**Background**

Maintenance crews in substations check shunt capacitor banks and reactors one unit at a time. Unwiring each unit takes most of the job. They need a portable capacitance and inductance tester that measures a unit while it stays wired in its isolated, discharged bank. One person holds it, connects the leads and reads the result.

**Goals**

- Open-circuit test voltages of 2, 8, 40 and 100 V, each within 10%, isolated from the battery and readable beside 50 or 60 Hz pick-up.
- 1.5 A at the lowest voltage, for short tests.
- A colour touch screen with at least 135 × 75 mm visible.
- 5 hours of continuous testing on a new, full battery.
- A hand strap whose ends each bear 150 N.
- It survives a 1 m fall onto concrete.
- A workshop can change the battery with a screwdriver.

**Constraints**

- Body no larger than 265 × 180 × 75 mm, without strap and tether. Complete mass no more than 2.1 kg.
- Dry outdoor use at 0 to 40 °C. Dust must stay out of the case. It is not used in rain.
- It takes the accessories that crews own: leads with shrouded 4 mm plugs to IEC 61010-031 (three phases, return, two sense leads, earth), a current clamp with a three-pin M12 plug, a 24 V adaptor with a 5.5 × 2.1 mm plug, and USB type A memory sticks.
- 2,000 a year, at a factory cost of no more than €450.
- The maker builds electrical test instruments. Its board line places parts on one side only, and there is no money for a large metal-casting die.

---

**What the brief turns into**

- Energy: the tester draws 12 W while testing, so 5 h needs 60 Wh.
- Fall: 1.87 kg from 1 m brings 18 J. I take 300 g as the shock on heavy pieces inside.
- Strap: 150 N at each anchor.
- Heat: about 7 W stays in a closed case.

**Fitting screen, power and battery into one hand-held body**

1. *Stack the battery behind the boards.* The alternative is to lay it beside them in a thinner case. At the 265 × 180 limit, with the same bumpers and walls, the room inside is 231 × 163 mm. Sockets and contacts take the upper 23 mm. The 124 × 98 main board and a 138 × 75 pack, both upright, then leave a strip 58 mm wide, enough for the 45 × 54 mm transformer core. But the transformer is 35.4 mm high. Behind the display it fills the depth to within 1.2 mm of the rear wall, so the case gets no thinner. Beside the 181 mm wide display it pushes the screen to one side and the case out to its width limit. A wide, lopsided case is harder to hold in one hand, so this loses.

 The stack adds up to 60 mm between the outer faces: 5.15 recess to the glass, 9.6 display, 2.35 gap, 1.9 chassis, 4.1 air, 1.6 board, 10.5 for components, 2 retainer, 1.3 foam, 19 battery and 2.5 wall. The 35.4 mm high transformer stands beside the pack.

2. *Put the connectors in the top edge.* On the front they would fit above the screen, but the leads would hang across it. The panel is sunk 2.9 mm. The dust plugs end 1.4 mm below the tops of the corner bumpers.

3. *Use four cells in series, two in parallel.* At 14.8 V and 5.2 Ah they hold 77 Wh, or 6.4 h at 12 W. A single row would hold half that and last 3.2 h.

**Making four isolated voltages**

4. *Test at 55 Hz through a transformer.* This frequency lies between both mains frequencies. A transformer isolates the test circuit and trades voltage for current. With 8 V on 80 turns, each turn gives 0.1 V. Taps at 21, 84, 420 and 1,050 turns give 2.1, 8.4, 42 and 105 V without load.

5. *Use an EI 54 core, 18 mm thick.* Its tongue is 18 × 18 mm, so flux density is 8 / (4.44 × 55 × 80 × 0.000324) = 1.26 T. An EI 48 core with a square 16 mm tongue would run at 1.6 T, near saturation. More turns would cure that, but its window is a fifth smaller.

6. *Give each winding its own chamber.* The copper lies 2.1 mm from the core's outer limbs. The primary and low windings use 0.5 mm wire; the high winding uses 0.15 mm.

**A chassis without a casting die**

7. *Bend the chassis from 1.9 mm aluminium 5052.* A casting could include the standoffs, but its die isn't funded. Clinched standoffs do the job on cut sheet. Steel of the same thickness would add about 0.2 kg, nearly all the mass in hand. A 14 mm flange stiffens the free edge and holds the cable ties.

8. *Use the chassis as heat spreader.* A 5 mm silicone pad, squeezed to 4.1 mm, joins it to the board under the power bridge.

9. *Hold the pack under an aluminium hat.* At 300 g the 400 g pack pushes with about 1,180 N. Two foam strips put this 12.6 mm inside the legs. Treated as simply supported, the 104 × 2 mm sheet sees 590 × 12.6 / 69.3 = 107 MPa, against a yield of about 193 MPa. Sheet of 1.52 mm would see 183 MPa and spring an estimated 2.5 mm toward relays 3 mm away, which is too little to guard a lithium pack. The 2 mm sheet takes 0.5 mm of that room, but springs only 2.5 × (1.52 / 2)³ = 1.1 mm.

**Falls, dust and the pull of a hand**

10. *Mould the case in PC-ABS V0 and mould TPE over it.* A pull-on boot needs simpler tooling, but it would have to come off for every battery change, and the strap would lie in its way. The rubber corners stand 14.5 mm beyond the case sides, 6 mm beyond its top and bottom, and 2.5 mm above its front. The glass lies 7.65 mm below their ridges.

11. *Seal the screen with foam and lap the seam.* The 2 mm gasket is squeezed to 1.35 mm, or 32%. The seam has a tongue 2 mm high.

12. *Run each strap anchor pin into both shells.* The 3 mm stainless pins are pressed into the front lugs and slip into the rear ones. A load of 150 N spread over 20 mm webbing bends a pin to about 180 MPa if it is held where its bores begin, and 270 MPa if it is held at the middle of its seats. It therefore needs hard-drawn stock.

**Connections that fit the crews' leads**

13. *Use one socket design seven times.* Only the colour differs, which saves tools; the three black ones are told apart by their place. Each contact is bored 4 mm wide and 18 mm deep, and its mouth lies 2.3 mm below the rim. Two flats stop the body turning in the panel. Ribs 8 mm high part the six test sockets behind it.

**How 2,000 a year are made**

- Shells and panel: injection moulded, with 1° draft on the walls and cored bosses.
- Armour: a second shot. Holes and channels feed the front inlays from behind.
- Socket contacts: turned brass, with PA6 moulded over them. Dust plugs: moulded TPE.
- Bobbin: moulded in glass-filled PA6 with side cores. Coils: wound, taped and varnished.
- Core: stamped sheets in E and I stacks, welded together.
- Chassis, retainer and analogue shield: laser cut and bent, with no dedicated die.
- Gasket, battery foam and thermal pad: die cut.
- Boards: four layers, with parts on one side.
- Strap, tabs and tether: hot-cut webbing, folded and stitched. Pad fabric is stretched over a form and closed round moulded foam, with one edge sewn and the other shut by hook-and-loop tape.
- Bought: display module, battery pack, switch, charge jack, USB and clamp sockets, nuts, screws, inserts, standoffs, pins, loops and tapes. A complete display module avoids developing a screen for this volume.

**Order of assembly**

1. Overmould the shells. Melt in the inserts and press the strap pins into the front shell.
2. Lay the gasket in the front shell and screw the display onto it.
3. Pin, wind and tape the bobbin, then fit and weld the core.
4. Fit transformer, thermal pad and boards to the chassis on the bench, then screw the chassis into the front shell.
5. Fill the connector panel, slide it into its slots, then plug and tie the harnesses.
6. Slip the sewn strap and tether over the pins.
7. Fix the battery in the rear shell, connect it and close the case with four screws.
8. Calibrate and fit the dust plugs.

**Check against the brief**

- Voltages: by the turns ratio each is 5% high without load, with 8 V on the primary. To stay within 10%, the primary must keep between 6.9 and 8.3 V; whether the drive does so from a full to an empty pack has to be worked out.
- Isolation: provided by separate windings; to be tested. The sense leads bypass these, so their inputs need a barrier of their own on the main board, which the model doesn't show.
- Reading beside mains pick-up: to be tested.
- 1.5 A at the lowest voltage: to be tested. The wire then carries 7.6 A/mm², which suits short tests only.
- Screen: met; the 154 × 86 mm image shows whole in a window of 155 × 87 mm, and 135 × 75 mm is asked.
- Running time: 6.4 h by calculation with a new pack at its rated capacity; to be tested at 0 °C, where cells give less.
- Strap, 150 N: to be tested, pins first.
- 1 m fall: to be tested. By the simple sum the retainer reaches 107 MPa, 55% of its yield. It is estimated to spring 1.1 mm toward relays 2.5 mm away.
- Battery change: met. Four screws free the rear shell and four more free the pack.
- Size: met, 238 × 160 × 65 mm of the 265 × 180 × 75 mm allowed.
- Mass: met, 1.87 kg against a limit of 2.1 kg.
- 0 to 40 °C: to be tested; the rise inside is estimated at under 20 K. On a 40 °C day that can mean nearly 60 °C, to be compared with the pack's limits for use and charging.
- Dust: not met, and to be tested once cured. The connector panel has no seal and is the weak place. This also rules out rain. It needs a foam seal round its edge and sealed types of switch, jack and USB socket, which may cost more. Its slots leave it 1 mm of play at the seam and 0.3 mm at their floor, too little for foam. They have to be redrawn, and so do the panel's openings once the sealed parts are chosen.
- Accessories: met for the 4 mm plugs, whose 6.5 to 8 mm sleeve enters a 6.3 to 8.3 mm well, for the 5.5 × 2.1 mm plug, in a 5.7 mm bore with a 2 mm pin, and for USB-A by the type of socket. Open for M12: the socket is drawn with pins and no coupling thread, and must be matched to the clamp's plug.
- Volume: the processes suit 2,000 a year.
- Cost: not costed; parts, labour and tools must be added up against the €450 before release. The bent chassis, shared socket and bought display serve it.

One more risk remains: leads left shorted on the lowest voltage heat a resistor on the main board, by estimate to 125 °C. This needs a test. A thermal cut-out at the resistor must stop the output; its trip point has to be worked out so that short 1.5 A tests still run.

The model that follows doesn't have the thermal cut-out or the panel's seal and sealed parts yet. Both changes hold up its release: the first guards against fire, and without the second your crews would get dust in the case. The barrier for the sense inputs and the match of the M12 socket must be settled before release too.

design.py (build123d, millimetres) builds the pieces and their assembly, and ends with product, the parts list, where each made piece names the folder of its shop programs. Its other words: bodies: what moves as one, the first standing still; joins: how the copies of a body hold; joints: a tree, each at 0 in the pose drawn; holds_by: the pair that keeps a setting, or hand, or load; loose: taken away before the rest moves; order: each copy with the way it comes from, and how far; show: about six seconds of the product at work; slack: loose by nature, but captive; in_place: wound, tied or threaded where it sits; yearly: how many are made in a year; spec: the ratings, loads, sizes and flows of such a product; tools: tool points with their payload; harnesses: wires and cables with their ends, holds and runs, cut to length. Part 1 of 2:

FILE: design.py
"""Handheld capacitance and inductance tester for capacitor banks and reactors."""
from functools import cache
from math import atan, cos, degrees, radians, tan

from build123d import *


# Case. Each half is drawn with its seam on z = 0 and its face upward.
MID = 80  # middle of the case above the floor
CASE_W, CASE_H, CASE_R = 209, 148, 6
HALF = 30  # seam to face
WALL, DRAFT = 2.5, 1
FLOOR = HALF - WALL
FACE_W, CREASE, SLOPE = 192, 63.5, 33  # the flat face, and the angle of its upper and lower chamfers
WINDOW_W, WINDOW_H, BEVEL = 155, 87, 5
LEDGE = 26.2  # gasket seat behind the window
INLAYS = [(118, 14, 61), (136, 13, -60.5)]  # width, height, middle
INLAY_DEEP, INLAY_RIM = 1.2, 2
LAP_HIGH, LAP_THICK = 2, 1.1  # lapped seam
CASE_SCREWS = [(x, y) for x in (-91, 91) for y in (-64, 64)]
BOSS_D, CASE_BOSS = 8, 8  # diameter, and where the two halves' bosses meet
INSERT_D, INSERT_L = 4, 6

# Rubber armour
RAIL_X, RAIL_DROP, RAIL_TOP, RAIL_BOTTOM = 107, 4, 44.5, -47
EAR_X, EAR_R, BUMPER_X = 101, 18, 85
EAR_Y = MID - EAR_R
RIDGE_X, RIDGE_Z, EAR_SLOPE = 102, 32.5, 29
LAND = 0.6  # step where the rubber ends on the shell
CHAMFER_L, CORNER_R = 23, ((1, 1), (-1, 10))  # the black face ends square above and round below
CHANNEL_Y, FEEDS = 56.5, (-98.5, -45, 0, 45, 98.5)  # the inlays are fed from behind
STRIP_Y, STRIP_W, STRIP_DEEP = 42, 10, 0.5  # anti-slip strips on the back, level with the bumpers

# Strap anchors
PIN_X, PIN_Y, PIN_D, PIN_L = 112, 64, 3, 36
PIN_PRESS, PIN_LEAD = 0.03, 1  # tight in the front shell; a cone leads it into the rear one
PINS = [(x, y) for x in (-PIN_X, PIN_X) for y in (-PIN_Y, PIN_Y)]
GAP, LUG_TOP = 10.5, 21  # half the room for webbing between the ears; the lugs under the rubber
EAR_CORES = [(110.6, 54, 5.6, 24), (110, -56, 4.5, 24), (110, 72, 4.5, 19), (110, -72, 4.5, 19)]  # x, y, diameter, top

# Strap and tether
WEB_T, WEB_W, TETHER_W, WEB_PLAY = 1.2, 20, 16, 0.1
WIRE_D, OVAL_W, OVAL_L, RING_R = 3.5, 9, 21, 13
EYE_R, LAP_SHIFT = WIRE_D / 2 + WEB_PLAY, (WEB_T + WEB_PLAY) / 2
TAB_SPAN, TAB_TAIL, TAB_ANGLES, OVAL_ANGLES = 12, 9.5, (176, 136), (28, 0)  # a tab goes twice round its pin, so its ends lap by 30
TETHER_SPAN, TETHER_LAP, TETHER_EYE, TETHER_ANGLE, RING_TILT = 27, 24, 2.9, -18, 15
TACK, TAB_TACKS, TETHER_TACKS = (1.6, 0.3, 14), (4, 7.5), (5, 20)  # the stitching that shuts the loops
STRAP_LAP, TAPE_T = 92, 0.8  # hook-and-loop overlap; letting out 35 makes room for a hand
STRAP_BACK = EYE_R + 2 * (WEB_T + TAPE_T)  # from the bars to the hand's side of the lap
PAD_ROWS = [(-53, 36, 4.1, 8.5), (-44, 40, 4.2, 13), (-22, 44.5, 5.6, 17), (0, 46, 6.5, 18), (22, 45, 6.1, 17),
            (44, 41, 4.2, 13.5), (53, 36, 4.1, 8.5)]  # along, width, depth outward and inward; square ends
COVER_T, PAD_FOAM_L = 1, 92

# Connector panel, sunk in the top edge
PANEL_L, PANEL_W, PANEL_T, PANEL_Y = 160, 42, 2.4, 71.1
RIB_T, RIB_H = 1.8, 8
SOCKET_X, SOCKET_PITCH = -43, 30
ROW = 11
SOCKETS = [(SOCKET_X + i * SOCKET_PITCH, y) for y in (-ROW, ROW) for i in range(3)]
CLAMP_AT, EARTH_AT, USB_AT, JACK_AT, SWITCH_AT = (-66, ROW), (-66, -ROW), (48, -ROW), (38, ROW), (61, ROW - 1)
USB_PITCH = 28
SWITCH_HOLE = (19.8, 13)  # for a 21 x 15 rocker in a panel 2 to 3 thick
# Sockets for shrouded 4 mm plugs to IEC 61010-031: pin 4, sleeve 6.5 inside and 8 outside. Their rims stand 0.6 above the case's edge
SOCKET_D, SOCKET_FLATS, FINE_PITCH, THREAD_END, SOCKET_LOW, SOCKET_HIGH = 12, 11, 0.75, -9, -18, 3.5
WELL_D, TUBE_D, WELL_FLOOR, TUBE_TOP = 8.3, 6.3, -14.5, 2.7  # the ring well for the sleeve, at its floor
PLUG_D, PLUG_DEEP = 4, 18
CONTACT_D, CONTACT_BAR, CONTACT_TOP, CONTACT_L = 4.8, 6.35, 1.2, 20
COLLAR_AT, COLLAR_W, TAIL_D, TAIL_L, EYE_D, EYE_AT = 16.5, 1.5, 2.5, 3.5, 1.3, 21.8  # keying collar, and a solder tail with an eye
CAP_D, CAP_NECK, CAP_TOP, CAP_STEM = 10, 5.8, 7.5, 6  # dust plugs of the three phase sockets
ROCKER_TILT = 12

# Inside, as seen from behind
BOARD_T, WASHER_T, MOUNT_D = 1.6, 0.5, 3.2
GLASS, DISPLAY_BOARD, DISPLAY_PARTS, DISPLAY_PLUG = (165, 100, 5), (181, 108, BOARD_T), (150, 80, 3), (-43, -10)
DISPLAY_SCREWS = [(x, y) for x in (-87.3, 87.3) for y in (-50.8, 50.8)]
GASKET_T, GASKET_SQUEEZED = 2, 1.35
GASKET_OUT, GASKET_IN = (WINDOW_W + 8.6, WINDOW_H + 8.6, 2), (WINDOW_W + 0.6, WINDOW_H + 0.6, 1)  # width, height, corner
DISPLAY_Z = GLASS[2] + GASKET_SQUEEZED - LEDGE
CHASSIS_Z, CHASSIS_T = -12.9, 1.9  # 2.3 clear of the display's parts
FLANGE_Y, FLANGE_H, FLANGE_X = 45, 14, (-38, 100)  # stiffens the free upper edge, and takes the cable ties
BEND_Y, TIES, TIE_Z = FLANGE_Y - 2 * CHASSIS_T, (54, 25, -5, -27), 10
CHASSIS_EDGE = [(FLANGE_X[0], BEND_Y - 2), (-41, BEND_Y - 2), (-41, 45), (-56, 45), (-66.5, 58), (-66.5, 67), (-76, 67), (-76, 60), (-80, 52),
                (-80, 8), (-100, 8), (-100, -58.5), (-84, -58.5), (-76, -69), (30, -69), (50, -58), (100, -58)]  # cut back from the aerial
CHASSIS_SCREWS = [(95, 34), (95, -42), (20, -64), (-64, -64), (-95, 1.5), (-72, 62)]  # all beside what the chassis carries
STUD_AT, LUG_T = (95, 10), 0.8
STANDOFF_D, BOARD_STANDOFF, CORE_STANDOFF = 4.2, 6, 12
BOARD_Z = CHASSIS_Z + BOARD_STANDOFF
SOURCE_AT, SOURCE_SIZE = (29, -8), (124, 98)
SOURCE_HOLES = [(-57, 42.5), (-57, -25), (57, 42.5), (57, -44), (-18, 25), (2, -20)]
CONTROL_AT, CONTROL_SIZE = (-67, 24), (63, 36)
CONTROL_HOLES = [(x, y) for x in (20, -7) for y in (-14, 14)]
LINK = "+5V GND PWM1 PWM2 VPACK HOLD MCLK LATCH DRDY CS_ADC MOSI MISO SCK".split()  # the lead between the boards
BRIDGE_AT, HEAT_PAD = (-27, 2), (14, 14, 5)
SHIELD_AT, SHIELD_L, SHIELD_W, SHIELD_H, SHIELD_T, SHIELD_R = (17, 2), 34, 26, 6, 0.3, 0.4
SHIELD_FEET, SHIELD_FOOT, SHIELD_LIFT = [(SHIELD_L / 2, -4), (-SHIELD_L / 2, -4), (0, SHIELD_W / 2), (-8, -SHIELD_W / 2)], 2, 0.6
CORE_AT, CORE_W, STACK = (-74.5, -30), 54, 18  # EI 54 lamination
LIMB = CORE_W / 6
CORE_HOLES, CORE_HOLE_D = [(x * 2 * LIMB, y * 2.5 * LIMB) for x in (-1, 1) for y in (-1, 1)], 3.5
CORE_Z = CHASSIS_Z + CORE_STANDOFF + WASHER_T
CHAMBER, CHEEK_T, CHEEK_W, TUBE_W, BOBBIN_BORE = 8.4, 1.3, 35.4, 20.6, 18.6
COIL_W, COIL_L, WRAP_T = 31.8, 7, 0.3  # copper lies 2.1 from the core, and 4.9 over a cheek from its neighbour
TAG_D, TAG_L, TAG_X, TAG_Z, TAG_PITCH, TAG_SEAT, TAG_PRESS = 1.2, 8, 13, -14, 5.5, 3.4, 0.012  # knurled solder pins in the end cheeks
TAGS = [(-1, s * TAG_PITCH) for s in (-1, 1)] + [(1, i * TAG_PITCH) for i in range(-2, 3)]  # side, y: the primary, then 0, 2, 8, 40 and 100 V
PACK_AT, PACK_L, PACK_W, PACK_T = (24, -19.5), 138, 75, 19
FENCE_Z, END_STOP_Z, END_STOP_W, FENCE_RIB = 19, 12, 50, 1.5
PACK_FOAM, PACK_FOAM_SQUEEZED, PACK_FOAM_Y = (100, 10, 2), 1.3, 26.5
RETAINER_W, RETAINER_T, RETAINER_R, RETAINER_SPAN, RETAINER_L, RETAINER_Z = 104, 2, 2, 76.2, 101, 17.5
RETAINER_H = RETAINER_Z - (FLOOR - PACK_T - PACK_FOAM_SQUEEZED)
RETAINER_HOLES = [(x, y) for y in (-46, 46) for x in (-45, 45)]

UP = (Align.CENTER, Align.CENTER, Align.MIN)
DOWN = (Align.CENTER, Align.CENTER, Align.MAX)
CUT = Mode.SUBTRACT


def shifted(points, by):
    return [(x + by[0], y + by[1]) for x, y in points]


BOARD_POSTS = shifted(SOURCE_HOLES, SOURCE_AT) + shifted(CONTROL_HOLES, CONTROL_AT)
CORE_POSTS = shifted(CORE_HOLES, CORE_AT)
RETAINER_SCREWS = shifted(RETAINER_HOLES, PACK_AT)


def pad(w, h, root, tip, r=0, draft=DRAFT):
    """A drafted block: w x h at height root, narrowing toward height tip."""
    with BuildPart() as p:
        with BuildSketch():
            RectangleRounded(w, h, r) if r else Rectangle(w, h)
        extrude(amount=abs(tip - root), taper=draft)
    return Pos(0, 0, root) * Rot(180 * (tip < root), 0, 0) * p.part


def post(d, root, tip, draft=DRAFT):
    """A drafted round: d across at height root, narrowing toward height tip."""
    high = abs(tip - root)
    with BuildPart() as p:
        Cone(d / 2, d / 2 - high * tan(radians(draft)), high, align=UP)
    return Pos(0, 0, root) * Rot(180 * (tip < root), 0, 0) * p.part


def turned(*profile):
    """A round piece from its (radius, z) outline."""
    with BuildPart() as p:
        with BuildSketch(Plane.XZ):
            Polygon(*profile, align=None)
        revolve()
    return p.part


def bush(d, bore, z0, z1):
    return turned((bore / 2, z0), (d / 2, z0), (d / 2, z1), (bore / 2, z1))


def slab(length, width, thick, r=2, holes=(), d=MOUNT_D):
    with BuildPart() as p:
        with BuildSketch():
            RectangleRounded(length, width, r)
            if holes:
                with Locations(*holes):
                    Circle(d / 2, mode=CUT)
        extrude(amount=thick)
    return p.part


# ---- Case ----

@cache
def hull(inset=0):
    """The chamfered form of a half case; with an inset, the room inside it."""
    high = HALF - inset
    with BuildPart() as p:
        add(pad(CASE_W - 2 * inset, CASE_H - 2 * inset, 0, high, CASE_R - inset))
        for plane, edge, angle in ((Plane.YZ, CREASE, SLOPE), (Plane.XZ, FACE_W / 2, 45)):
            edge -= inset * tan(radians(angle / 2))
            foot = edge + (high + 1) / tan(radians(angle))
            with BuildSketch(plane):
                Polygon((-foot, -1), (foot, -1), (edge, high), (-edge, high), align=None)
            extrude(amount=CASE_W, both=True, mode=Mode.INTERSECT)
    return p.part


@cache
def outside(front):
    """A half case, solid, with all that is shaped from its outer side."""
    with BuildPart() as p:
        add(hull())
        for x, y in PINS:  # strap lugs
            side = 1 if x > 0 else -1
            with Locations((x - side * 4.5, y)):
                add(pad(17, 8, GAP, LUG_TOP, 3))
            with Locations((x - side * 5, y)):
                add(pad(3, 3, LUG_TOP, GAP), mode=CUT)
        for w, h, y in INLAYS if front else ():  # plinths that carry the inlays over the chamfers
            with Locations((0, y)):
                add(pad(w + 2 * INLAY_RIM + 4, h + 2 * INLAY_RIM + 4, HALF - 6, HALF, 6, 18.5))
        add(hollows(front), mode=CUT)
    return p.part


@cache
def hollows(front):
    """Window, recesses and screw wells."""
    with BuildPart() as p:
        if front:
            deep = HALF - LEDGE - 0.8
            add(pad(WINDOW_W + 2 * BEVEL, WINDOW_H + 2 * BEVEL, HALF, HALF - deep, BEVEL + 1, degrees(atan(BEVEL / deep))))
            add(pad(WINDOW_W + 0.2, WINDOW_H + 0.2, HALF, LEDGE, 1))
            for w, h, y in INLAYS:
                with Locations((0, y)):
                    add(pad(w, h, HALF, HALF - INLAY_DEEP, 2.5))
        else:
            with Locations((0, STRIP_Y), (0, -STRIP_Y)):
                add(pad(CASE_W, STRIP_W, HALF, HALF - STRIP_DEEP))
            with Locations(*CASE_SCREWS):
                add(post(7.2, HALF, WALL - CASE_BOSS, 0.6))
    return p.part


def lug_shadows():
    """The room under the strap lugs, where the wall leans inward."""
    with BuildPart() as p:
        with Locations(*PINS):
            add(pad(2 * (PIN_X - CASE_W / 2 + 0.5), 10, 0, GAP))
    return p.part


def pin_seat(front):
    if front:
        return bush(PIN_D - PIN_PRESS, 0, 0, PIN_L / 2)
    r, deep = PIN_D / 2 + 0.1, PIN_L / 2 + 0.4
    return turned((0, 0), (r + PIN_LEAD, 0), (r + PIN_LEAD, GAP), (r, GAP + 1.5 * PIN_LEAD), (r, deep), (0, deep))


def seam_ring(play, z, high):
    """The lap of the seam, on the inner half of the wall."""
    with BuildPart() as p:
        with BuildSketch(Plane.XY.offset(z)):
            out = WALL - LAP_THICK - play
            RectangleRounded(CASE_W - 2 * out, CASE_H - 2 * out, CASE_R - out)
            RectangleRounded(CASE_W - 2 * WALL, CASE_H - 2 * WALL, CASE_R - WALL, mode=CUT)
            with Locations((0, CASE_H / 2)):
                Rectangle(PANEL_L + 6 - 4 * play, 10, mode=CUT)
        extrude(amount=high)
    return p.part


def half_case(front, room):
    """What both shells share: the wall, the slot and notch for the panel, the seats of the strap pins."""
    slot_y = CASE_H / 2 - WALL - 1.6
    with BuildPart() as hollow:
        add(room)
        with Locations((0, slot_y - 1)), GridLocations(27, 0, 5, 1):
            add(pad(1.7, 10, FLOOR, PANEL_W / 2 - 4, draft=0.6), mode=CUT)
        with Locations((0, slot_y)), GridLocations(PANEL_L, 0, 2, 1):
            add(pad(6.4, 8, FLOOR, 0, draft=0.6), mode=CUT)
    with BuildPart() as p:
        add(outside(front))
        add(hollow.part, mode=CUT)
        with Locations((0, slot_y)):
            add(pad(PANEL_L + 1.2, PANEL_T + 1, 0, PANEL_W / 2 + 0.2), mode=CUT)
        with Locations((0, slot_y + 3)):
            add(pad(PANEL_L - 3.4, 6, 0, PANEL_W / 2 - 2), mode=CUT)
        add(lug_shadows(), mode=CUT)
        with Locations(*PINS):
            add(pin_seat(front), mode=CUT)
    return p.part


def insert_holes(points, mouth):
    """Tapered, so that the knurl of a hot insert melts into its wall; shorter by as much as a chamfer falls away above it."""
    r, fall = INSERT_D / 2, tan(radians(SLOPE))
    return [Pos(x, y) * post(INSERT_D, mouth, FLOOR - max(0, abs(x) + r - FACE_W / 2, (abs(y) + r - CREASE) * fall), 0.6) for x, y in points]


def feed_holes():
    with BuildPart() as p:
        with Locations(*[(x, s * CHANNEL_Y) for x in FEEDS for s in (-1, 1)]):
            add(post(3.6, HALF, HALF - 9))
        add(hull(), mode=Mode.INTERSECT)
        add([hull(WALL), hollows(True)], mode=CUT)
    return p.part


@cache
def make_front_shell():
    bosses = [(CASE_SCREWS, CASE_BOSS), ([(-x, y) for x, y in CHASSIS_SCREWS], -CHASSIS_Z), (DISPLAY_SCREWS, -DISPLAY_Z)]
    with BuildPart() as room:
        add(hull(WALL))
        for w, h, y in INLAYS:
            with Locations((0, y)):
                add(pad(w + 3, h + 3, FLOOR - 6, FLOOR, 4, 18.5))
        add(pad(WINDOW_W + 9, WINDOW_H + 9, FLOOR, LEDGE, 2), mode=CUT)  # gasket seat
        for points, top in bosses:
            with Locations(*points):
                add(post(BOSS_D + 0.3, FLOOR, top, 0.6), mode=CUT)
    with BuildPart() as p:
        add(half_case(True, room.part))
        add(seam_ring(0, -LAP_HIGH, LAP_HIGH))
        add(feed_holes(), mode=CUT)
        for points, top in bosses:
            add(insert_holes(points, top), mode=CUT)
    return p.part


def battery_bay():
    """A fence round the pack, with a high, gusseted stop at each end."""
    length = PACK_L + 4.6
    with BuildPart() as gusset:
        for z, long, thick in ((FLOOR, length + 13, FENCE_RIB), (END_STOP_Z + 1, length - 1, FENCE_RIB - 0.4)):
            with BuildSketch(Plane.XY.offset(z)):
                Rectangle(long, thick)
        loft()
    with BuildPart() as p:
        add(pad(length, PACK_W + 4.2, FLOOR, FENCE_Z, 3))
        add(pad(length, END_STOP_W, FLOOR, END_STOP_Z))
        with GridLocations(0, 11, 1, 5):
            add(gusset.part)
        add(pad(PACK_L + 1, PACK_W + 1.2, END_STOP_Z, FLOOR, 1.5), mode=CUT)
    return p.part


@cache
def make_rear_shell():
    with BuildPart() as tubes:
        with Locations(*CASE_SCREWS):
            add(post(11, FLOOR, -CASE_BOSS, 0.6))
    with BuildPart() as room:
        add(hull(WALL))
        add(tubes.part, mode=CUT)
        add(Pos(PACK_AT) * battery_bay(), mode=CUT)
        upper = RETAINER_SCREWS[2:]  # ribs tie these two bosses to three walls
        add(Pos(0, upper[0][1]) * pad(CASE_W, FENCE_RIB, FLOOR, FENCE_Z - 0.5, draft=0.6), mode=CUT)
        with Locations(*shifted(upper, (0, 23))):
            add(pad(FENCE_RIB, 46, FLOOR, FENCE_Z + 1, draft=0.6), mode=CUT)
        with Locations(*RETAINER_SCREWS):
            add(post(BOSS_D + 0.2, FLOOR, RETAINER_Z), mode=CUT)
    with BuildPart() as p:
        add(half_case(False, room.part))
        add(split(tubes.part, Plane.XY, Keep.BOTTOM, mode=Mode.PRIVATE))
        add(hollows(False), mode=CUT)
        add(seam_ring(0.15, 0, LAP_HIGH + 0.2), mode=CUT)
        with Locations(*CASE_SCREWS):
            Cylinder(1.7, CASE_BOSS, align=DOWN, mode=CUT)
        add(insert_holes(RETAINER_SCREWS, RETAINER_Z), mode=CUT)
    return p.part


@cache
def guards():
    """Both side rails with their corner bumpers, solid down to the seam."""
    fall, lean = tan(radians(SLOPE)), tan(radians(EAR_SLOPE))
    inner, outer, end = FACE_W / 2, EAR_X + EAR_R + 2, MID + 2
    rows = [(-end, (end - CREASE) * fall), (-CREASE, 0), (RAIL_BOTTOM, 0), (RAIL_BOTTOM + RAIL_DROP, RAIL_DROP),
            (RAIL_TOP - RAIL_DROP, RAIL_DROP), (RAIL_TOP, 0), (CREASE, 0), (end, (end - CREASE) * fall)]
    rise = 5
    flare = rise * (RIDGE_X - inner) / (RIDGE_Z - HALF - LAND)
    with BuildPart() as p:
        with BuildSketch() as outline:
            with BuildLine():
                Polyline((EAR_X, MID), (BUMPER_X + 5, MID), (BUMPER_X, MID - 8), (BUMPER_X, 10 - MID), (BUMPER_X + 3, -MID), (EAR_X, -MID))
                RadiusArc((EAR_X, -MID), (EAR_X + EAR_R, -EAR_Y), -EAR_R)
                Polyline((EAR_X + EAR_R, -EAR_Y), (RAIL_X, RAIL_BOTTOM + 2), (RAIL_X, RAIL_TOP))
                ThreePointArc((RAIL_X, RAIL_TOP), (EAR_X + EAR_R, EAR_Y), (EAR_X, MID))
            make_face()
            fillet([v for v in outline.vertices() if v.X not in (BUMPER_X, EAR_X)], 4)
        extrude(amount=HALF + 6, taper=0.6)
        with BuildPart(mode=Mode.INTERSECT):  # facets that fall away outward and over the chamfers
            for (y, drop), (next_y, next_drop) in zip(rows, rows[1:]):
                with BuildSketch(Plane.XZ.offset(-y)):
                    top = [(x, RIDGE_Z - drop - (x - RIDGE_X) * lean) for x in (outer, inner + 2)]
                    Polygon((80, -20), (outer, -20), *top, (80, top[1][1]), align=None)
                way = Vector(0, next_y - y, drop - next_drop)
                extrude(amount=way.length, dir=way.normalized())
        mirror(about=Plane.YZ)
        with BuildSketch(Plane.XZ):  # the inner facet, which runs round the black face
            half = [(inner, HALF - 3), (inner, HALF + LAND), (inner + flare, HALF + LAND + rise)]
            Polygon(*half, *[(-x, z) for x, z in half[::-1]], align=None)
        extrude(amount=CREASE, both=True, mode=CUT)
        square = cos(radians(SLOPE))
        for side, r in CORNER_R:
            with Locations(Pos(0, side * CREASE, HALF) * Rot(-side * SLOPE, 0, 0) * Pos(0, 0, LAND * square)):
                add(pad(FACE_W, CHAMFER_L, 0, -3, r, 0), mode=CUT)
                add(pad(FACE_W + 2 * flare, CHAMFER_L + 2 * flare, rise * square, 0, r + flare, degrees(atan(flare / rise / square))), mode=CUT)
    return p.part


def armour(front):
    """One shot of rubber over a shell; the ears stop short of the seam, so that webbing reaches the pins."""
    with BuildPart() as p:
        add(guards())
        with Locations((RAIL_X + 10.5, 0), (-RAIL_X - 10.5, 0)):
            add(pad(20, 3 * MID, 0, GAP), mode=CUT)
        for x, y, d, top in EAR_CORES:
            with Locations((x, y), (-x, y)):
                add(post(d, GAP, top), mode=CUT)
        add(hull(), mode=CUT)
        if not front:
            with Locations((0, STRIP_Y), (0, -STRIP_Y)):
                add(pad(FACE_W + 3, STRIP_W + 2, HALF - 1, RIDGE_Z))
        add(make_front_shell() if front else make_rear_shell(), mode=CUT)
        with Locations(*PINS):
            add(pin_seat(front), mode=CUT)
    return p.part


@cache
def make_front_armour():
    with BuildPart() as channels:
        with Locations((0, CHANNEL_Y), (0, -CHANNEL_Y)):
            Box(2 * FEEDS[-1] + 5, 5, HALF, align=UP)
        add(hull(WALL), mode=Mode.INTERSECT)
        add([hull(WALL + 2), make_front_shell()], mode=CUT)
    with BuildPart() as p:
        add(armour(True))
        add([channels.part, feed_holes()])
        for w, h, y in INLAYS:
            with Locations((0, y)):
                add(split(pad(w, h, HALF, HALF - INLAY_DEEP, 2.5), Plane.XY.offset(HALF - 0.2), Keep.BOTTOM, mode=Mode.PRIVATE))
    return p.part


@cache
def make_rear_armour():
    return armour(False)


def keyed(play=0):
    """The section of a socket's thread: two flats keep it from turning in the panel."""
    with BuildSketch() as section:
        Circle((SOCKET_D + play) / 2)
        Rectangle(SOCKET_FLATS + play, 2 * SOCKET_D, mode=Mode.INTERSECT)
    return section.sketch


def make_panel():
    with BuildPart() as p:
        add(pad(PANEL_L, PANEL_W, 0, -PANEL_T, 1))
        with Locations(*[(SOCKET_X + (i + 0.5) * SOCKET_PITCH, 0) for i in range(2)]):  # creepage barriers
            add(pad(RIB_T, PANEL_W - 10, -PANEL_T, -PANEL_T - RIB_H))
        add(pad(PANEL_L - 10, RIB_T, -PANEL_T, -PANEL_T - RIB_H))  # parts the rows, and stiffens the panel against the plugs
        with BuildSketch():
            with Locations(*SOCKETS, EARTH_AT, CLAMP_AT):
                add(keyed(0.2))
            with Locations(JACK_AT):
                Circle(4.1)
            with Locations(SWITCH_AT):
                Rectangle(*SWITCH_HOLE)
            with Locations(USB_AT):
                RectangleRounded(15, 8, 1)
                with GridLocations(USB_PITCH, 0, 2, 1):
                    Circle(1.7)
        extrude(amount=-PANEL_T, mode=CUT)
    return p.part


# ---- Terminals ----

def contact_blank():
    r, bar, tail, collar, end = CONTACT_D / 2, CONTACT_BAR / 2, TAIL_D / 2, COLLAR_AT + COLLAR_W, CONTACT_L + TAIL_L
    return turned((0, 0), (r, 0), (r, -COLLAR_AT), (bar, -COLLAR_AT), (bar, -collar), (r, -collar), (r, -CONTACT_L),
                  (tail, -CONTACT_L), (tail, -end), (0, -end))


def make_contact():
    """Takes a 4 mm plug; its mouth is at z = 0. The wire is hooked through the eye of its tail."""
    r = PLUG_D / 2
    with BuildPart() as p:
        add(contact_blank())
        add(turned((0, 0), (r, 0), (r, -PLUG_DEEP), (0, -PLUG_DEEP - 0.6 * r)), mode=CUT)
        with Locations((0, 0, -EYE_AT)):
            Cylinder(EYE_D / 2, TAIL_D, rotation=(90, 0, 0), mode=CUT)
    return p.part


def socket_well():
    """The room for the plug's sleeve, and the mouth for its pin."""
    mouth, lean = PLUG_D / 2 + 0.1, 0.16
    return turned((0, CONTACT_TOP), (mouth, CONTACT_TOP), (mouth + 0.1, TUBE_TOP), (TUBE_D / 2 - lean, TUBE_TOP), (TUBE_D / 2, WELL_FLOOR),
                  (WELL_D / 2, WELL_FLOOR), (WELL_D / 2 + lean, SOCKET_HIGH), (0, SOCKET_HIGH))


def threaded_neck():
    with BuildPart() as p:
        extrude(keyed(), THREAD_END)
    return p.part


def make_socket_body():
    r = SOCKET_FLATS / 2 - 0.1
    with BuildPart() as p:
        add(turned((0, SOCKET_LOW), (CONTACT_D / 2, SOCKET_LOW), (r, SOCKET_LOW + 0.3), (r, 0), (7.2, 0), (7.2, 1.4), (5.7, 1.8),
                   (5.7, SOCKET_HIGH - 0.2), (WELL_D / 2 + 0.16, SOCKET_HIGH), (0, SOCKET_HIGH)))
        add(threaded_neck())
        add([socket_well(), Pos(0, 0, CONTACT_TOP) * contact_blank()], mode=CUT)
    return p.part


def make_dust_plug():
    """Its stem sticks in the contact, and its skirt shuts the well."""
    stem, skirt, neck, head = PLUG_D / 2 + 0.04, WELL_D / 2 + 0.1, CAP_NECK / 2, CAP_D / 2
    return turned((0, TUBE_TOP - CAP_STEM), (stem - 0.5, TUBE_TOP - CAP_STEM + 0.1), (stem, TUBE_TOP - CAP_STEM + 1), (stem, TUBE_TOP),
                  (skirt, TUBE_TOP), (skirt, SOCKET_HIGH + 0.2), (neck, SOCKET_HIGH + 0.5), (neck, CAP_TOP - 2.2), (head, CAP_TOP - 1.2),
                  (head, CAP_TOP - 0.3), (0, CAP_TOP))


# ---- Inside ----

def make_gasket():
    with BuildPart() as p:
        with BuildSketch():
            RectangleRounded(*GASKET_OUT)
            RectangleRounded(*GASKET_IN, mode=CUT)
        extrude(amount=GASKET_T)
    return p.part


def chassis_flat(top):
    """The plate, as far as y = top along its flange."""
    with BuildSketch() as flat:
        Polygon((FLANGE_X[1], top), (FLANGE_X[0], top), *CHASSIS_EDGE, align=None)
        fillet([v for v in flat.vertices() if abs(v.Y - top) > 0.01], 1)
        for points, d in ((CHASSIS_SCREWS, 3.6), (BOARD_POSTS + CORE_POSTS, STANDOFF_D), ([STUD_AT], 3)):
            with Locations(*points):
                Circle(d / 2, mode=CUT)
        with Locations(DISPLAY_PLUG):
            RectangleRounded(10, 16, 3, mode=CUT)
    return flat.sketch


def make_chassis():
    """Carries boards and transformer clear of the display, and spreads the bridge's heat."""
    t = CHASSIS_T
    with BuildPart() as p:
        add(chassis_flat(BEND_Y))
        extrude(amount=t)
        with BuildSketch(Plane.YZ.offset(FLANGE_X[0])):
            with Locations((BEND_Y, 2 * t)):
                Circle(2 * t)
                Circle(t, mode=CUT)
                Rectangle(2 * t, 2 * t, align=(Align.MIN, Align.MAX), mode=Mode.INTERSECT)
            with Locations((FLANGE_Y, 2 * t)):
                Rectangle(t, FLANGE_H - 2 * t, align=(Align.MAX, Align.MIN))
        extrude(amount=FLANGE_X[1] - FLANGE_X[0])
        with Locations(*[(x, FLANGE_Y, TIE_Z) for x in TIES]):
            Cylinder(1.8, 2 * t, rotation=(90, 0, 0), mode=CUT)
    return p.part


def make_source_board():
    return slab(*SOURCE_SIZE, BOARD_T, holes=SOURCE_HOLES)


def make_control_board():
    return slab(*CONTROL_SIZE, BOARD_T, holes=CONTROL_HOLES)


def make_shield():
    """A lid with four skirts over the converter; four feet on z = 0 keep its rim off the tracks."""
    out = SHIELD_R + SHIELD_T
    with BuildPart() as p:
        for plane, span, width in ((Plane.XZ, SHIELD_L, SHIELD_W), (Plane.YZ, SHIELD_W, SHIELD_L)):
            with BuildSketch(plane):
                RectangleRounded(span, 2 * SHIELD_H, out)
                RectangleRounded(span - 2 * SHIELD_T, 2 * (SHIELD_H - SHIELD_T), SHIELD_R, mode=CUT)
            extrude(amount=width / 2 - out - SHIELD_T, both=True)
        split(bisect_by=Plane.XY)
        with BuildSketch():
            Rectangle(SHIELD_L + 2, SHIELD_W + 2)
            with Locations(*SHIELD_FEET):
                Rectangle(SHIELD_FOOT, SHIELD_FOOT, mode=CUT)
        extrude(amount=SHIELD_LIFT, mode=CUT)
    return p.part


def make_heat_pad():
    return slab(*HEAT_PAD)


def make_core(kind):
    """The E or the I stack of an EI 54 core."""
    with BuildPart() as p:
        with BuildSketch():
            Rectangle(5 * LIMB, CORE_W)
            with GridLocations(0, 3 * LIMB, 1, 2):
                Rectangle(3 * LIMB, LIMB, mode=CUT)
            with Locations(*CORE_HOLES):
                Circle(CORE_HOLE_D / 2, mode=CUT)
            with Locations((2 * LIMB, 0)):
                Rectangle(LIMB, CORE_W, mode=CUT if kind == "E" else Mode.INTERSECT)
        extrude(amount=STACK)
    return p.part


def make_e_stack():
    return make_core("E")


def make_i_stack():
    return make_core("I")


def bobbin_bore():
    end = 1.5 * CHAMBER + CHEEK_T / 2
    return Rot(0, 90, 0) * pad(BOBBIN_BORE, BOBBIN_BORE, end, -end, draft=0.5)


TAG_PLACES = [Pos(side * TAG_X, y, TAG_Z) * Rot(0, side * 90, 0) for side, y in TAGS]


def make_bobbin():
    """Three chambers along x, for an EI 54 core. The coils' ends go out through slots to the pins; the cheek behind the primary has none."""
    with BuildPart() as p:
        add(pad(3 * CHAMBER, TUBE_W, 0, TUBE_W / 2, draft=0.5))
        with GridLocations(CHAMBER, 0, 4, 1):
            add(pad(CHEEK_T, CHEEK_W, 0, CHEEK_W / 2, draft=0.5))
        mirror(about=Plane.XY)
        add(bobbin_bore(), mode=CUT)
        with Locations(*[(x * CHAMBER, y * TAG_PITCH) for x in (-1.5, 0.5, 1.5) for y in (-0.5, 0.5)]):
            add(pad(3, 1.5, -CHEEK_W / 2, -TUBE_W / 2 - 0.2), mode=CUT)
        with Locations(*TAG_PLACES):
            add(post(3.6, 0, TAG_SEAT))
            Cylinder((TAG_D - TAG_PRESS) / 2, TAG_SEAT, align=UP, mode=CUT)
    return p.part


def make_winding(outer=COIL_W):
    with BuildPart() as p:
        with BuildSketch(Plane.YZ):
            RectangleRounded(outer, outer, (outer - TUBE_W) / 2)
            Rectangle(TUBE_W, TUBE_W, mode=CUT)
        extrude(amount=COIL_L / 2, both=True)
    return p.part


def make_coil_wrap():
    """Five turns of polyester tape over a winding."""
    return make_winding(COIL_W + 2 * WRAP_T) - make_winding()


def make_retainer():
    """A hat over the battery; its feet stand on z = 0."""
    with BuildPart() as p:
        with BuildSketch(Plane.YZ) as section:
            foot, leg, t = RETAINER_L / 2, RETAINER_SPAN / 2, RETAINER_T
            half = [(foot, 0), (foot, t), (leg + t, t), (leg + t, RETAINER_H + t)]
            under = [(leg, RETAINER_H), (leg, 0)]
            Polygon(*under, *half, *[(-y, z) for y, z in (under + half)[::-1]], align=None)
            for corners, r in (((half[2], under[0]), RETAINER_R), ((half[3], under[1]), RETAINER_R + t)):
                fillet([v for v in section.vertices() if any(abs(abs(v.X) - y) + abs(v.Y - z) < 0.01 for y, z in corners)], r)
        extrude(amount=RETAINER_W / 2, both=True)
        with Locations(*RETAINER_HOLES):
            Hole(1.7)
    return p.part


def make_battery_pad():
    return slab(*PACK_FOAM)


# ---- Strap and tether ----

def webbing(width, legs, radii):
    """A band that starts on the side y < 0 of a bar at the origin, and runs its legs with a half turn of each inner radius between them."""
    with BuildPart() as p:
        with BuildLine():
            y = -radii[0] - WEB_T / 2
            start = last = Line((legs[0], y), (0, y))
            for leg, r in zip(legs[1:], radii):
                turn = JernArc(last @ 1, last % 1, r + WEB_T / 2, -180)
                last = Line(turn @ 1, turn @ 1 + (turn % 1) * leg)
        with BuildSketch(Plane(start @ 0, x_dir=(0, 0, 1), z_dir=start % 0)):
            Rectangle(width, WEB_T)
        sweep()
    return p.part


def hung(x, y, angle, eye=EYE_R):
    """The place of a loop that is drawn against the pin at (x, y)."""
    return Pos(x, y) * Rot(0, 0, angle) * Pos(eye - PIN_D / 2 - WEB_PLAY, 0)


TABS = [hung(-PIN_X, s * PIN_Y, angle) for s, angle in zip((1, -1), TAB_ANGLES)]
OVALS = [tab * Pos(TAB_SPAN, 0) * Rot(0, 0, angle) for tab, angle in zip(TABS, OVAL_ANGLES)]
STRAP_TOP, STRAP_BOTTOM = [(oval * Pos(OVAL_W, 0)).position for oval in OVALS]
STRAP_SPAN = (STRAP_BOTTOM - STRAP_TOP).length
TAB_BAND = WEB_W, (TAB_TAIL, TAB_SPAN - LAP_SHIFT, TAB_SPAN - LAP_SHIFT, TAB_TAIL), (EYE_R, EYE_R + LAP_SHIFT, EYE_R + 2 * LAP_SHIFT)
STRAP_LEG, STRAP_SHIFT = (STRAP_SPAN + STRAP_LAP) / 2, WEB_T / 2 + TAPE_T
STRAP_BAND = WEB_W, (STRAP_LEG, STRAP_SPAN - STRAP_SHIFT, STRAP_LEG - STRAP_SHIFT), (EYE_R, EYE_R + STRAP_SHIFT)
TETHER_BAND = TETHER_W, (TETHER_LAP, TETHER_SPAN, TETHER_SPAN), (TETHER_EYE, TETHER_EYE + LAP_SHIFT)


def make_tab():
    """It is tacked through all four layers while the pin's eye is still empty and lies flat."""
    return webbing(*TAB_BAND)


def make_strap():
    return webbing(*STRAP_BAND)


def make_tether():
    return webbing(*TETHER_BAND)


def pillow(inward, inset=0):
    """The strap's pad along x, as deep as its outer or its inner half."""
    with BuildPart() as p:
        for x, width, *depth in PAD_ROWS:
            with BuildSketch(Plane.YZ.offset(x)):
                SlotOverall(width - 2 * inset, 2 * (depth[inward] - inset))
        loft()
    return p.part


def pad_half(inward):
    with BuildPart() as p:
        add(pillow(inward))
        add(pillow(inward, COVER_T), mode=CUT)
        split(bisect_by=Plane.XY)
    return p.part


def make_pad_cover():
    return pad_half(False)


def make_pad_lining():
    return pad_half(True)


def make_pad_foam():
    """Fills the lining, on the hand's side of the strap."""
    with BuildPart() as p:
        add(Pos(0, 0, -STRAP_BACK) * pillow(True, COVER_T))
        Box(PAD_FOAM_L, PAD_FOAM_L, 2 * WEB_W, align=UP, mode=Mode.INTERSECT)
    return p.part


# ---- Bought parts ----

def make_screw(length):
    """ISO 7045 M3."""
    with BuildPart() as p:
        add(turned((0, 2.4), (1.6, 2.4), (2.8, 1.1), (2.8, 0), (1.5, 0), (1.5, -length), (0, -length)))
        with Locations((0, 0, 2.4)):
            Box(3, 0.7, 1.4, align=DOWN, mode=CUT)
            Box(0.7, 3, 1.4, align=DOWN, mode=CUT)
    return p.part


def make_nut(d, flats, high):
    with BuildPart() as p:
        with BuildSketch():
            RegularPolygon(flats / 2, 6, major_radius=False)
            Circle(d / 2, mode=CUT)
        extrude(amount=high)
    return p.part


def make_oval_loop():
    with BuildPart() as p:
        with BuildSketch(mode=Mode.PRIVATE) as path:
            SlotCenterToCenter(OVAL_L, OVAL_W)
        with BuildSketch(Plane.YZ), Locations((OVAL_W / 2, 0)):
            Circle(WIRE_D / 2)
        sweep(path=path.wire())
    return p.part


def make_ring():
    with BuildPart() as p:
        Torus(RING_R, WIRE_D / 2)
    return p.part


def make_display():
    """The glass lies on its own board at z = 0; behind that are the controller's parts and a JST PH socket."""
    with BuildPart() as p:
        Box(*GLASS, align=DOWN)
        add(slab(*DISPLAY_BOARD, holes=DISPLAY_SCREWS))
        with Locations((0, 0, BOARD_T)):
            Box(*DISPLAY_PARTS, align=UP)
            with Locations(DISPLAY_PLUG):
                Box(5.5, 11, 6, align=UP)
    return p.part


def make_battery():
    """Eight 18650 cells and their protection board in a sleeve."""
    with BuildPart() as p:
        Box(PACK_L, PACK_W, PACK_T, align=DOWN)
        fillet(p.edges().filter_by(Axis.X), 6)
    return p.part


def make_switch_body():
    with BuildPart() as p:
        Box(21, 15, 2, align=UP)
        Box(19, 12.7, 11, align=DOWN)
        with BuildSketch(Plane.XZ):  # snap arms
            for s in (-1, 1):
                Polygon((s * 9.5, 0), (s * 9.85, -PANEL_T), (s * 10.4, -PANEL_T), (s * 9.5, -8), align=None)
        extrude(amount=3, both=True)
        with Locations((0, 0, -11)), GridLocations(7, 0, 2, 1):
            Box(0.8, 4.8, 6, align=DOWN)
        with Locations((0, 0, -3)):
            Box(17, 10.4, 5, align=UP, mode=CUT)
    return p.part


def make_rocker():
    with BuildPart() as p:
        with BuildSketch(Plane.XZ):
            Polygon((-7.3, -1), (7.3, -1), (7.3, 4.2), (0, 3), (-7.3, 4.2), align=None)
        extrude(amount=5.15, both=True)
    return p.part


def make_usb_socket():
    """USB type A, behind the panel on two M3 ears."""
    with BuildPart() as p:
        add(Pos(0, 0, -7) * slab(USB_PITCH + 7, 10, 7, 4, [(s * USB_PITCH / 2, 0) for s in (-1, 1)], 3))
        Box(18, 10, 15, align=DOWN)
        Box(14.4, 7.4, PANEL_T, align=UP)
        with Locations((0, 0, PANEL_T)):
            Box(12.5, 5.1, 9, align=DOWN, mode=CUT)
        with Locations((0, 1.1, PANEL_T - 1)):
            Box(11, 1.8, 8, align=DOWN)
    return p.part


def make_clamp_socket():
    with BuildPart() as p:
        add(turned((0, -3), (4.5, -3), (4.5, 6), (6, 6), (6, 1.5), (7.5, 1.5), (7.5, 0), (5, 0), (5, -9), (4, -9), (4, -13), (0, -13)))
        add(threaded_neck())
        with Locations((0, 0, -3)), PolarLocations(2.3, 3):
            Cylinder(0.5, 6, align=UP)
    return p.part


def make_jack():
    """For a 5.5 x 2.1 plug."""
    return turned((0, 0), (1, 0), (1, -7), (2.85, -7), (2.85, 2), (5, 2), (5, 0), (4, 0), (4, -8), (3.25, -8), (3.25, -13), (0, -13))


# ---- Places ----

FRONT = Plane((0, 0, MID), x_dir=(1, 0, 0), z_dir=(0, -1, 0)).location
REAR = Plane((0, 0, MID), x_dir=(-1, 0, 0), z_dir=(0, 1, 0)).location
TOP = Pos(0, 0, MID + PANEL_Y)
FLIP = Rot(180, 0, 0)
COIL = REAR * Pos(*CORE_AT, CORE_Z + STACK / 2)
STRAP = FRONT * Plane(STRAP_TOP, x_dir=STRAP_BOTTOM - STRAP_TOP, z_dir=(0, 0, -1)).location
PAD_IN, PAD_OUT = [STRAP * Pos(STRAP_SPAN / 2, 0) * Rot(a, 0, 0) for a in (90, -90)]
ACROSS = Rot(0, 90, 0) * Rot(90, 0, 0)  # lays a loop's bars along the pins
TETHER = FRONT * hung(PIN_X, -PIN_Y, TETHER_ANGLE, TETHER_EYE)
RING_HOLD = 10.5  # from the tether's eye to the middle of the ring
RING = Pos((TETHER * Pos(TETHER_SPAN, -LAP_SHIFT)).position) * Rot(0, 3, 0) * Pos(RING_HOLD, 0) * Rot(RING_TILT, 0, 0)
TACKS = [*(FRONT * tab * Pos(x, EYE_R + 2 * LAP_SHIFT + WEB_T) for tab in TABS for x in TAB_TACKS),
         *(TETHER * FLIP * Pos(x, TETHER_EYE + 2 * LAP_SHIFT + WEB_T) for x in TETHER_TACKS)]


def on(frame, points, z):
    return [frame * Pos(x, y, z) for x, y in points]

INSERTS = [*on(REAR, CASE_SCREWS, -CASE_BOSS), *on(REAR, CHASSIS_SCREWS, CHASSIS_Z), *on(REAR, DISPLAY_SCREWS, DISPLAY_Z),
           *(at * FLIP for at in on(REAR, RETAINER_SCREWS, RETAINER_Z))]

if __name__ == "__main__":
    insert, screw_6, screw_8 = bush(INSERT_D, 3, -INSERT_L, 0), make_screw(6), make_screw(8)
    socket, contact, winding, panel_nut = make_socket_body(), make_contact(), make_winding(), make_nut(SOCKET_D, 14, 3)
    washer, tape, dust_plug = bush(7, 3.2, 0, WASHER_T), slab(STRAP_LAP - 2, WEB_W, TAPE_T, 1), make_dust_plug()
    assembly = Compound(children=[
        FRONT * make_front_shell(),  # Front shell-1
        FRONT * make_front_armour(),  # Front armour-1
        REAR * make_rear_shell(),  # Rear shell-1
        REAR * make_rear_armour(),  # Rear armour-1
        *[at * insert for at in INSERTS],  # Insert
        *[at * screw_8 for at in on(REAR, CASE_SCREWS, WALL - CASE_BOSS)],  # Case screw
        REAR * Pos(0, 0, -LEDGE) * make_gasket(),  # Gasket-1
        REAR * Pos(0, 0, DISPLAY_Z) * make_display(),  # Display-1
        *[at * screw_8 for at in on(REAR, DISPLAY_SCREWS, DISPLAY_Z + BOARD_T)],  # Display screw
        REAR * Pos(0, 0, CHASSIS_Z) * make_chassis(),  # Chassis-1
        *[at * screw_8 for at in on(REAR, CHASSIS_SCREWS, CHASSIS_Z + CHASSIS_T)],  # Chassis screw
        *[at * bush(STANDOFF_D, 3, 0, BOARD_STANDOFF) for at in on(REAR, BOARD_POSTS, CHASSIS_Z)],  # Board standoff
        *[at * bush(STANDOFF_D, 3, 0, CORE_STANDOFF) for at in on(REAR, CORE_POSTS, CHASSIS_Z)],  # Core standoff
        REAR * Pos(*STUD_AT, CHASSIS_Z) * Cylinder(1.5, 10, align=UP),  # Earth stud-1
        REAR * Pos(*STUD_AT, CHASSIS_Z + CHASSIS_T + LUG_T) * (make_nut(3, 5.5, 2.4) + bush(5, 3, 2.4, 4)),  # Stud nut-1
        REAR * Pos(*SOURCE_AT, CHASSIS_Z + CHASSIS_T) * Pos(BRIDGE_AT) * make_heat_pad(),  # Thermal pad-1
        REAR * Pos(*SOURCE_AT, BOARD_Z) * make_source_board(),  # Source board-1
        REAR * Pos(*SOURCE_AT, BOARD_Z + BOARD_T) * Pos(SHIELD_AT) * make_shield(),  # Shield-1
        REAR * Pos(*CONTROL_AT, BOARD_Z) * make_control_board(),  # Control board-1
        *[at * screw_6 for at in on(REAR, BOARD_POSTS, BOARD_Z + BOARD_T)],  # Board screw
        REAR * Pos(*CORE_AT, CORE_Z) * make_e_stack(),  # E stack-1
        REAR * Pos(*CORE_AT, CORE_Z) * make_i_stack(),  # I stack-1
        COIL * make_bobbin(),  # Bobbin-1
        COIL * Pos(-CHAMBER, 0) * winding,  # Primary winding-1
        COIL * winding,  # Low winding-1
        COIL * Pos(CHAMBER, 0) * winding,  # High winding-1
        *[COIL * Pos(i * CHAMBER, 0) * make_coil_wrap() for i in (-1, 0, 1)],  # Coil wrap
        *[COIL * at * Cylinder(TAG_D / 2, TAG_L, align=UP) for at in TAG_PLACES],  # Bobbin pin
        *[at * washer for at in on(REAR, CORE_POSTS, CORE_Z - WASHER_T)],  # Seat washer
        *[at * washer for at in on(REAR, CORE_POSTS, CORE_Z + STACK)],  # Core washer
        *[at * make_screw(25) for at in on(REAR, CORE_POSTS, CORE_Z + STACK + WASHER_T)],  # Core screw
        REAR * Pos(*PACK_AT, FLOOR) * make_battery(),  # Battery-1
        *[REAR * Pos(PACK_AT) * Pos(0, s * PACK_FOAM_Y, RETAINER_Z - RETAINER_H) * make_battery_pad() for s in (-1, 1)],  # Battery pad
        REAR * Pos(*PACK_AT, RETAINER_Z) * FLIP * make_retainer(),  # Retainer-1
        *[at * FLIP * screw_8 for at in on(REAR, RETAINER_SCREWS, RETAINER_Z - RETAINER_T)],  # Retainer screw
        TOP * make_panel(),  # Panel-1
        TOP * Pos(SOCKETS[0]) * socket,  # Red socket-1
        TOP * Pos(SOCKETS[1]) * socket,  # Green socket-1
        TOP * Pos(SOCKETS[2]) * socket,  # Yellow socket-1
        *[at * socket for at in on(TOP, SOCKETS[3:], 0)],  # Black socket
        TOP * Pos(EARTH_AT) * socket,  # Earth socket-1
        *[at * contact for at in on(TOP, [*SOCKETS, EARTH_AT], CONTACT_TOP)],  # Contact
        TOP * Pos(SOCKETS[0]) * dust_plug,  # Red dust plug-1
        TOP * Pos(SOCKETS[1]) * dust_plug,  # Green dust plug-1
        TOP * Pos(SOCKETS[2]) * dust_plug,  # Yellow dust plug-1
        TOP * Pos(CLAMP_AT) * make_clamp_socket(),  # Clamp socket-1
        *[at * FLIP * panel_nut for at in on(TOP, [*SOCKETS, EARTH_AT, CLAMP_AT], -PANEL_T)],  # Panel nut
        TOP * Pos(JACK_AT) * make_jack(),  # Charge jack-1
        TOP * Pos(*JACK_AT, -PANEL_T) * FLIP * make_nut(8, 13, 4),  # Jack nut-1
        TOP * Pos(*USB_AT, -PANEL_T) * make_usb_socket(),  # USB socket-1
        *[TOP * Pos(USB_AT) * Pos(s * USB_PITCH / 2, 0) * screw_8 for s in (-1, 1)],  # USB screw
        TOP * Pos(SWITCH_AT) * make_switch_body(),  # Switch-1
        TOP * Pos(SWITCH_AT) * Rot(0, ROCKER_TILT, 0) * make_rocker(),  # Rocker-1
        *[at * Cylinder(PIN_D / 2, PIN_L, align=UP) for at in on(FRONT, PINS, -PIN_L / 2)],  # Strap pin
        *[FRONT * tab * make_tab() for tab in TABS],  # Webbing tab
        *[FRONT * oval * Pos(OVAL_W / 2, 0) * ACROSS * make_oval_loop() for oval in OVALS],  # Oval loop
        STRAP * make_strap(),  # Hand strap-1
        PAD_IN * Pos(0, 0, EYE_R + WEB_T) * tape,  # Hook tape-1
        PAD_IN * Pos(0, 0, EYE_R + WEB_T + TAPE_T) * tape,  # Loop tape-1
        PAD_IN * Pos(0, 0, STRAP_BACK) * make_pad_foam(),  # Pad foam-1
        PAD_IN * make_pad_lining(),  # Pad lining-1
        PAD_OUT * make_pad_cover(),  # Pad cover-1
        TETHER * make_tether(),  # Tether-1
        RING * make_ring(),  # Ring-1
        *[at * Box(*TACK, align=(Align.CENTER, Align.MIN, Align.CENTER)) for at in TACKS],  # Bar tack
    ])


def copies(name, count, first=1):
    return [f"{name}-{i}" for i in range(first, first + count)]


def made(folder, material, finish, **more):
    return {"folder": folder, "material": material, "finish": finish, **more}


def thread(male, d, pitch, z0, z1):
    return [{"male": male, "d": d, "pitch": pitch, "from": [0, 0, z0], "to": [0, 0, z1]}]


def put(names, way, travel=40):
    return {"put": names, "from": way, "travel": travel}


def point(frame, x, y, z):
    return [round(v, 2) for v in (frame * Pos(x, y, z)).position]


CASE_BLACK, GREEN, WEBBING = "#1b2026 plastic", "#17494f rubber", "#0b0c10 fabric"
SOCKET_THREAD = thread(True, SOCKET_D, FINE_PITCH, -1.5, THREAD_END)
PHASES = {"Red": "#8e2620", "Green": "#2f6b3a", "Yellow": "#b8922e"}
SOCKET_NAMES = [*(f"{name} socket-1" for name in PHASES), *copies("Black socket", 3), "Earth socket-1"]
WINDINGS = ["Primary winding-1", "Low winding-1", "High winding-1"]
BANDS = {"Webbing tab-1": ["Strap pin-2", "Oval loop-1"], "Webbing tab-2": ["Strap pin-1", "Oval loop-2"], "Hand strap-1": copies("Oval loop", 2)}
SWITCH = "snap-in rocker switch 21 x 15, 6 A"
BACK, FORE, ABOVE, BELOW = [0, 1, 0], [0, -1, 0], [0, 0, 1], [0, 0, -1]
LEFT, RIGHT = [-1, 0, 0], [1, 0, 0]


def way(length, *points):
    """A free length, and where the fitter leads it, as seen from behind."""
    return [length, *(point(REAR, *p) for p in points)]


def plug(board, ref):
    return {"board": f"{board} board-1", "ref": ref}


def solder(copy, at, z, **more):
    return {"on": copy, "by": "solder", "at": point(TOP, *at, z), "out": BELOW, "row": RIGHT, **more}


def socket_end(i):
    """Hooked through the eye and soldered; it leaves toward the other row."""
    x, y = [*SOCKETS, EARTH_AT][i]
    side = 1 if y < 0 else -1
    return solder(f"Contact-{i + 1}", (x, y + side * TAIL_D / 2), CONTACT_TOP - EYE_AT, out=[0, side, 0])


def tag_end(i):
    """The coil's end and its lead are both wrapped round the pin and soldered."""
    return {"on": f"Bobbin pin-{i + 1}", "by": "solder", "at": point(COIL * TAG_PLACES[i], 0, 0, TAG_L), "out": [-TAGS[i][0], 0, 0], "row": ABOVE}


def breakout(*at, along=RIGHT):
    return {"at": point(REAR, *at), "along": along}


def tie(i):
    return {"tie": "Chassis-1", **breakout(TIES[i], FLANGE_Y - CHASSIS_T / 2, CHASSIS_Z + FLANGE_H + 2.2)}


def straight(a, b, nets, size, amps):
    """Pin to pin, one wire a net; the amps run in the supply wires."""
    colours = "red black yellow green blue white orange brown grey violet white blue yellow".split()
    return [[net, f"{a}.{i}", f"{b}.{i}", f"{size} {colour}", amps if net in ("+5V", "VBUS", "GND") else 0.01]
            for i, (net, colour) in enumerate(zip(nets, colours), 1)]


TAPS = (("S0", "black", 2), ("S2", "brown", 2), ("S8", "red", 0.75), ("S40", "orange", 0.15), ("S100", "yellow", 0.06))
HARNESSES = [  # the wires of bobbin and panel are soldered before these go in, and only plugged and tied after
    {"name": "Primary", "after": "Board screw-10", "ends": {"start": tag_end(0), "end": tag_end(1), "board": {**plug("Source", "J3"), "out": RIGHT}},
     "holds": {"g": {"by": "glue", "on": "Chassis-1", **breakout(-84, 1, CHASSIS_Z + CHASSIS_T + 1.5)}},
     "runs": [["start", *way(52, (-99, -26, -1), (-98, -8, 0)), "g"], ["end", *way(40, (-99.5, -18, -5), (-96, -2, -3)), "g"], ["g", 55, "board"]],
     "wires": [["PRI1", "start.1", "board.1", "AWG24 red", 1.35], ["PRI2", "end.1", "board.2", "AWG24 black", 1.35]]},
    {"name": "Secondary", "after": "Board screw-10", "ends": {**{net: tag_end(2 + i) for i, (net, *_) in enumerate(TAPS)}, "board": {**plug("Source", "J4"), "out": RIGHT}},
     "holds": {"y": breakout(-45, -45, -2, along=BELOW)},
     "runs": [*[[net, 10 + i * TAG_PITCH, "y"] for i, (net, *_) in enumerate(TAPS)], ["y", *way(42, (-46, -60, -1), (-42, -58, 4)), "board"]],
     "wires": [[net, f"{net}.1", f"board.{5 - i}", f"AWG24 {colour}", amps] for i, (net, colour, amps) in enumerate(TAPS)]},
    {"name": "Link", "after": "Board screw-10", "ends": {"source": plug("Source", "J8"), "control": plug("Control", "J1")},
     "runs": [["source", *way(48, (-14, 30, 10), (-28, 31, 10), (-37, 27, 11)), "control"]], "wires": straight("source", "control", LINK, "AWG26", 1.1)},
    {"name": "Display", "after": "Chassis screw-6",
     "ends": {"display": {"on": "Display-1", "by": "JST PH 4", "at": point(REAR, *DISPLAY_PLUG, DISPLAY_Z + BOARD_T + 6), "out": BACK, "row": ABOVE}, "board": plug("Control", "J2")},
     "runs": [["display", *way(48, (-44, -7, 2), (-52, 2, 7), (-58, 7, 9)), "board"]], "wires": straight("display", "board", ["+5V", "GND", "LCD_TX", "LCD_RX"], "AWG26", 0.5)},
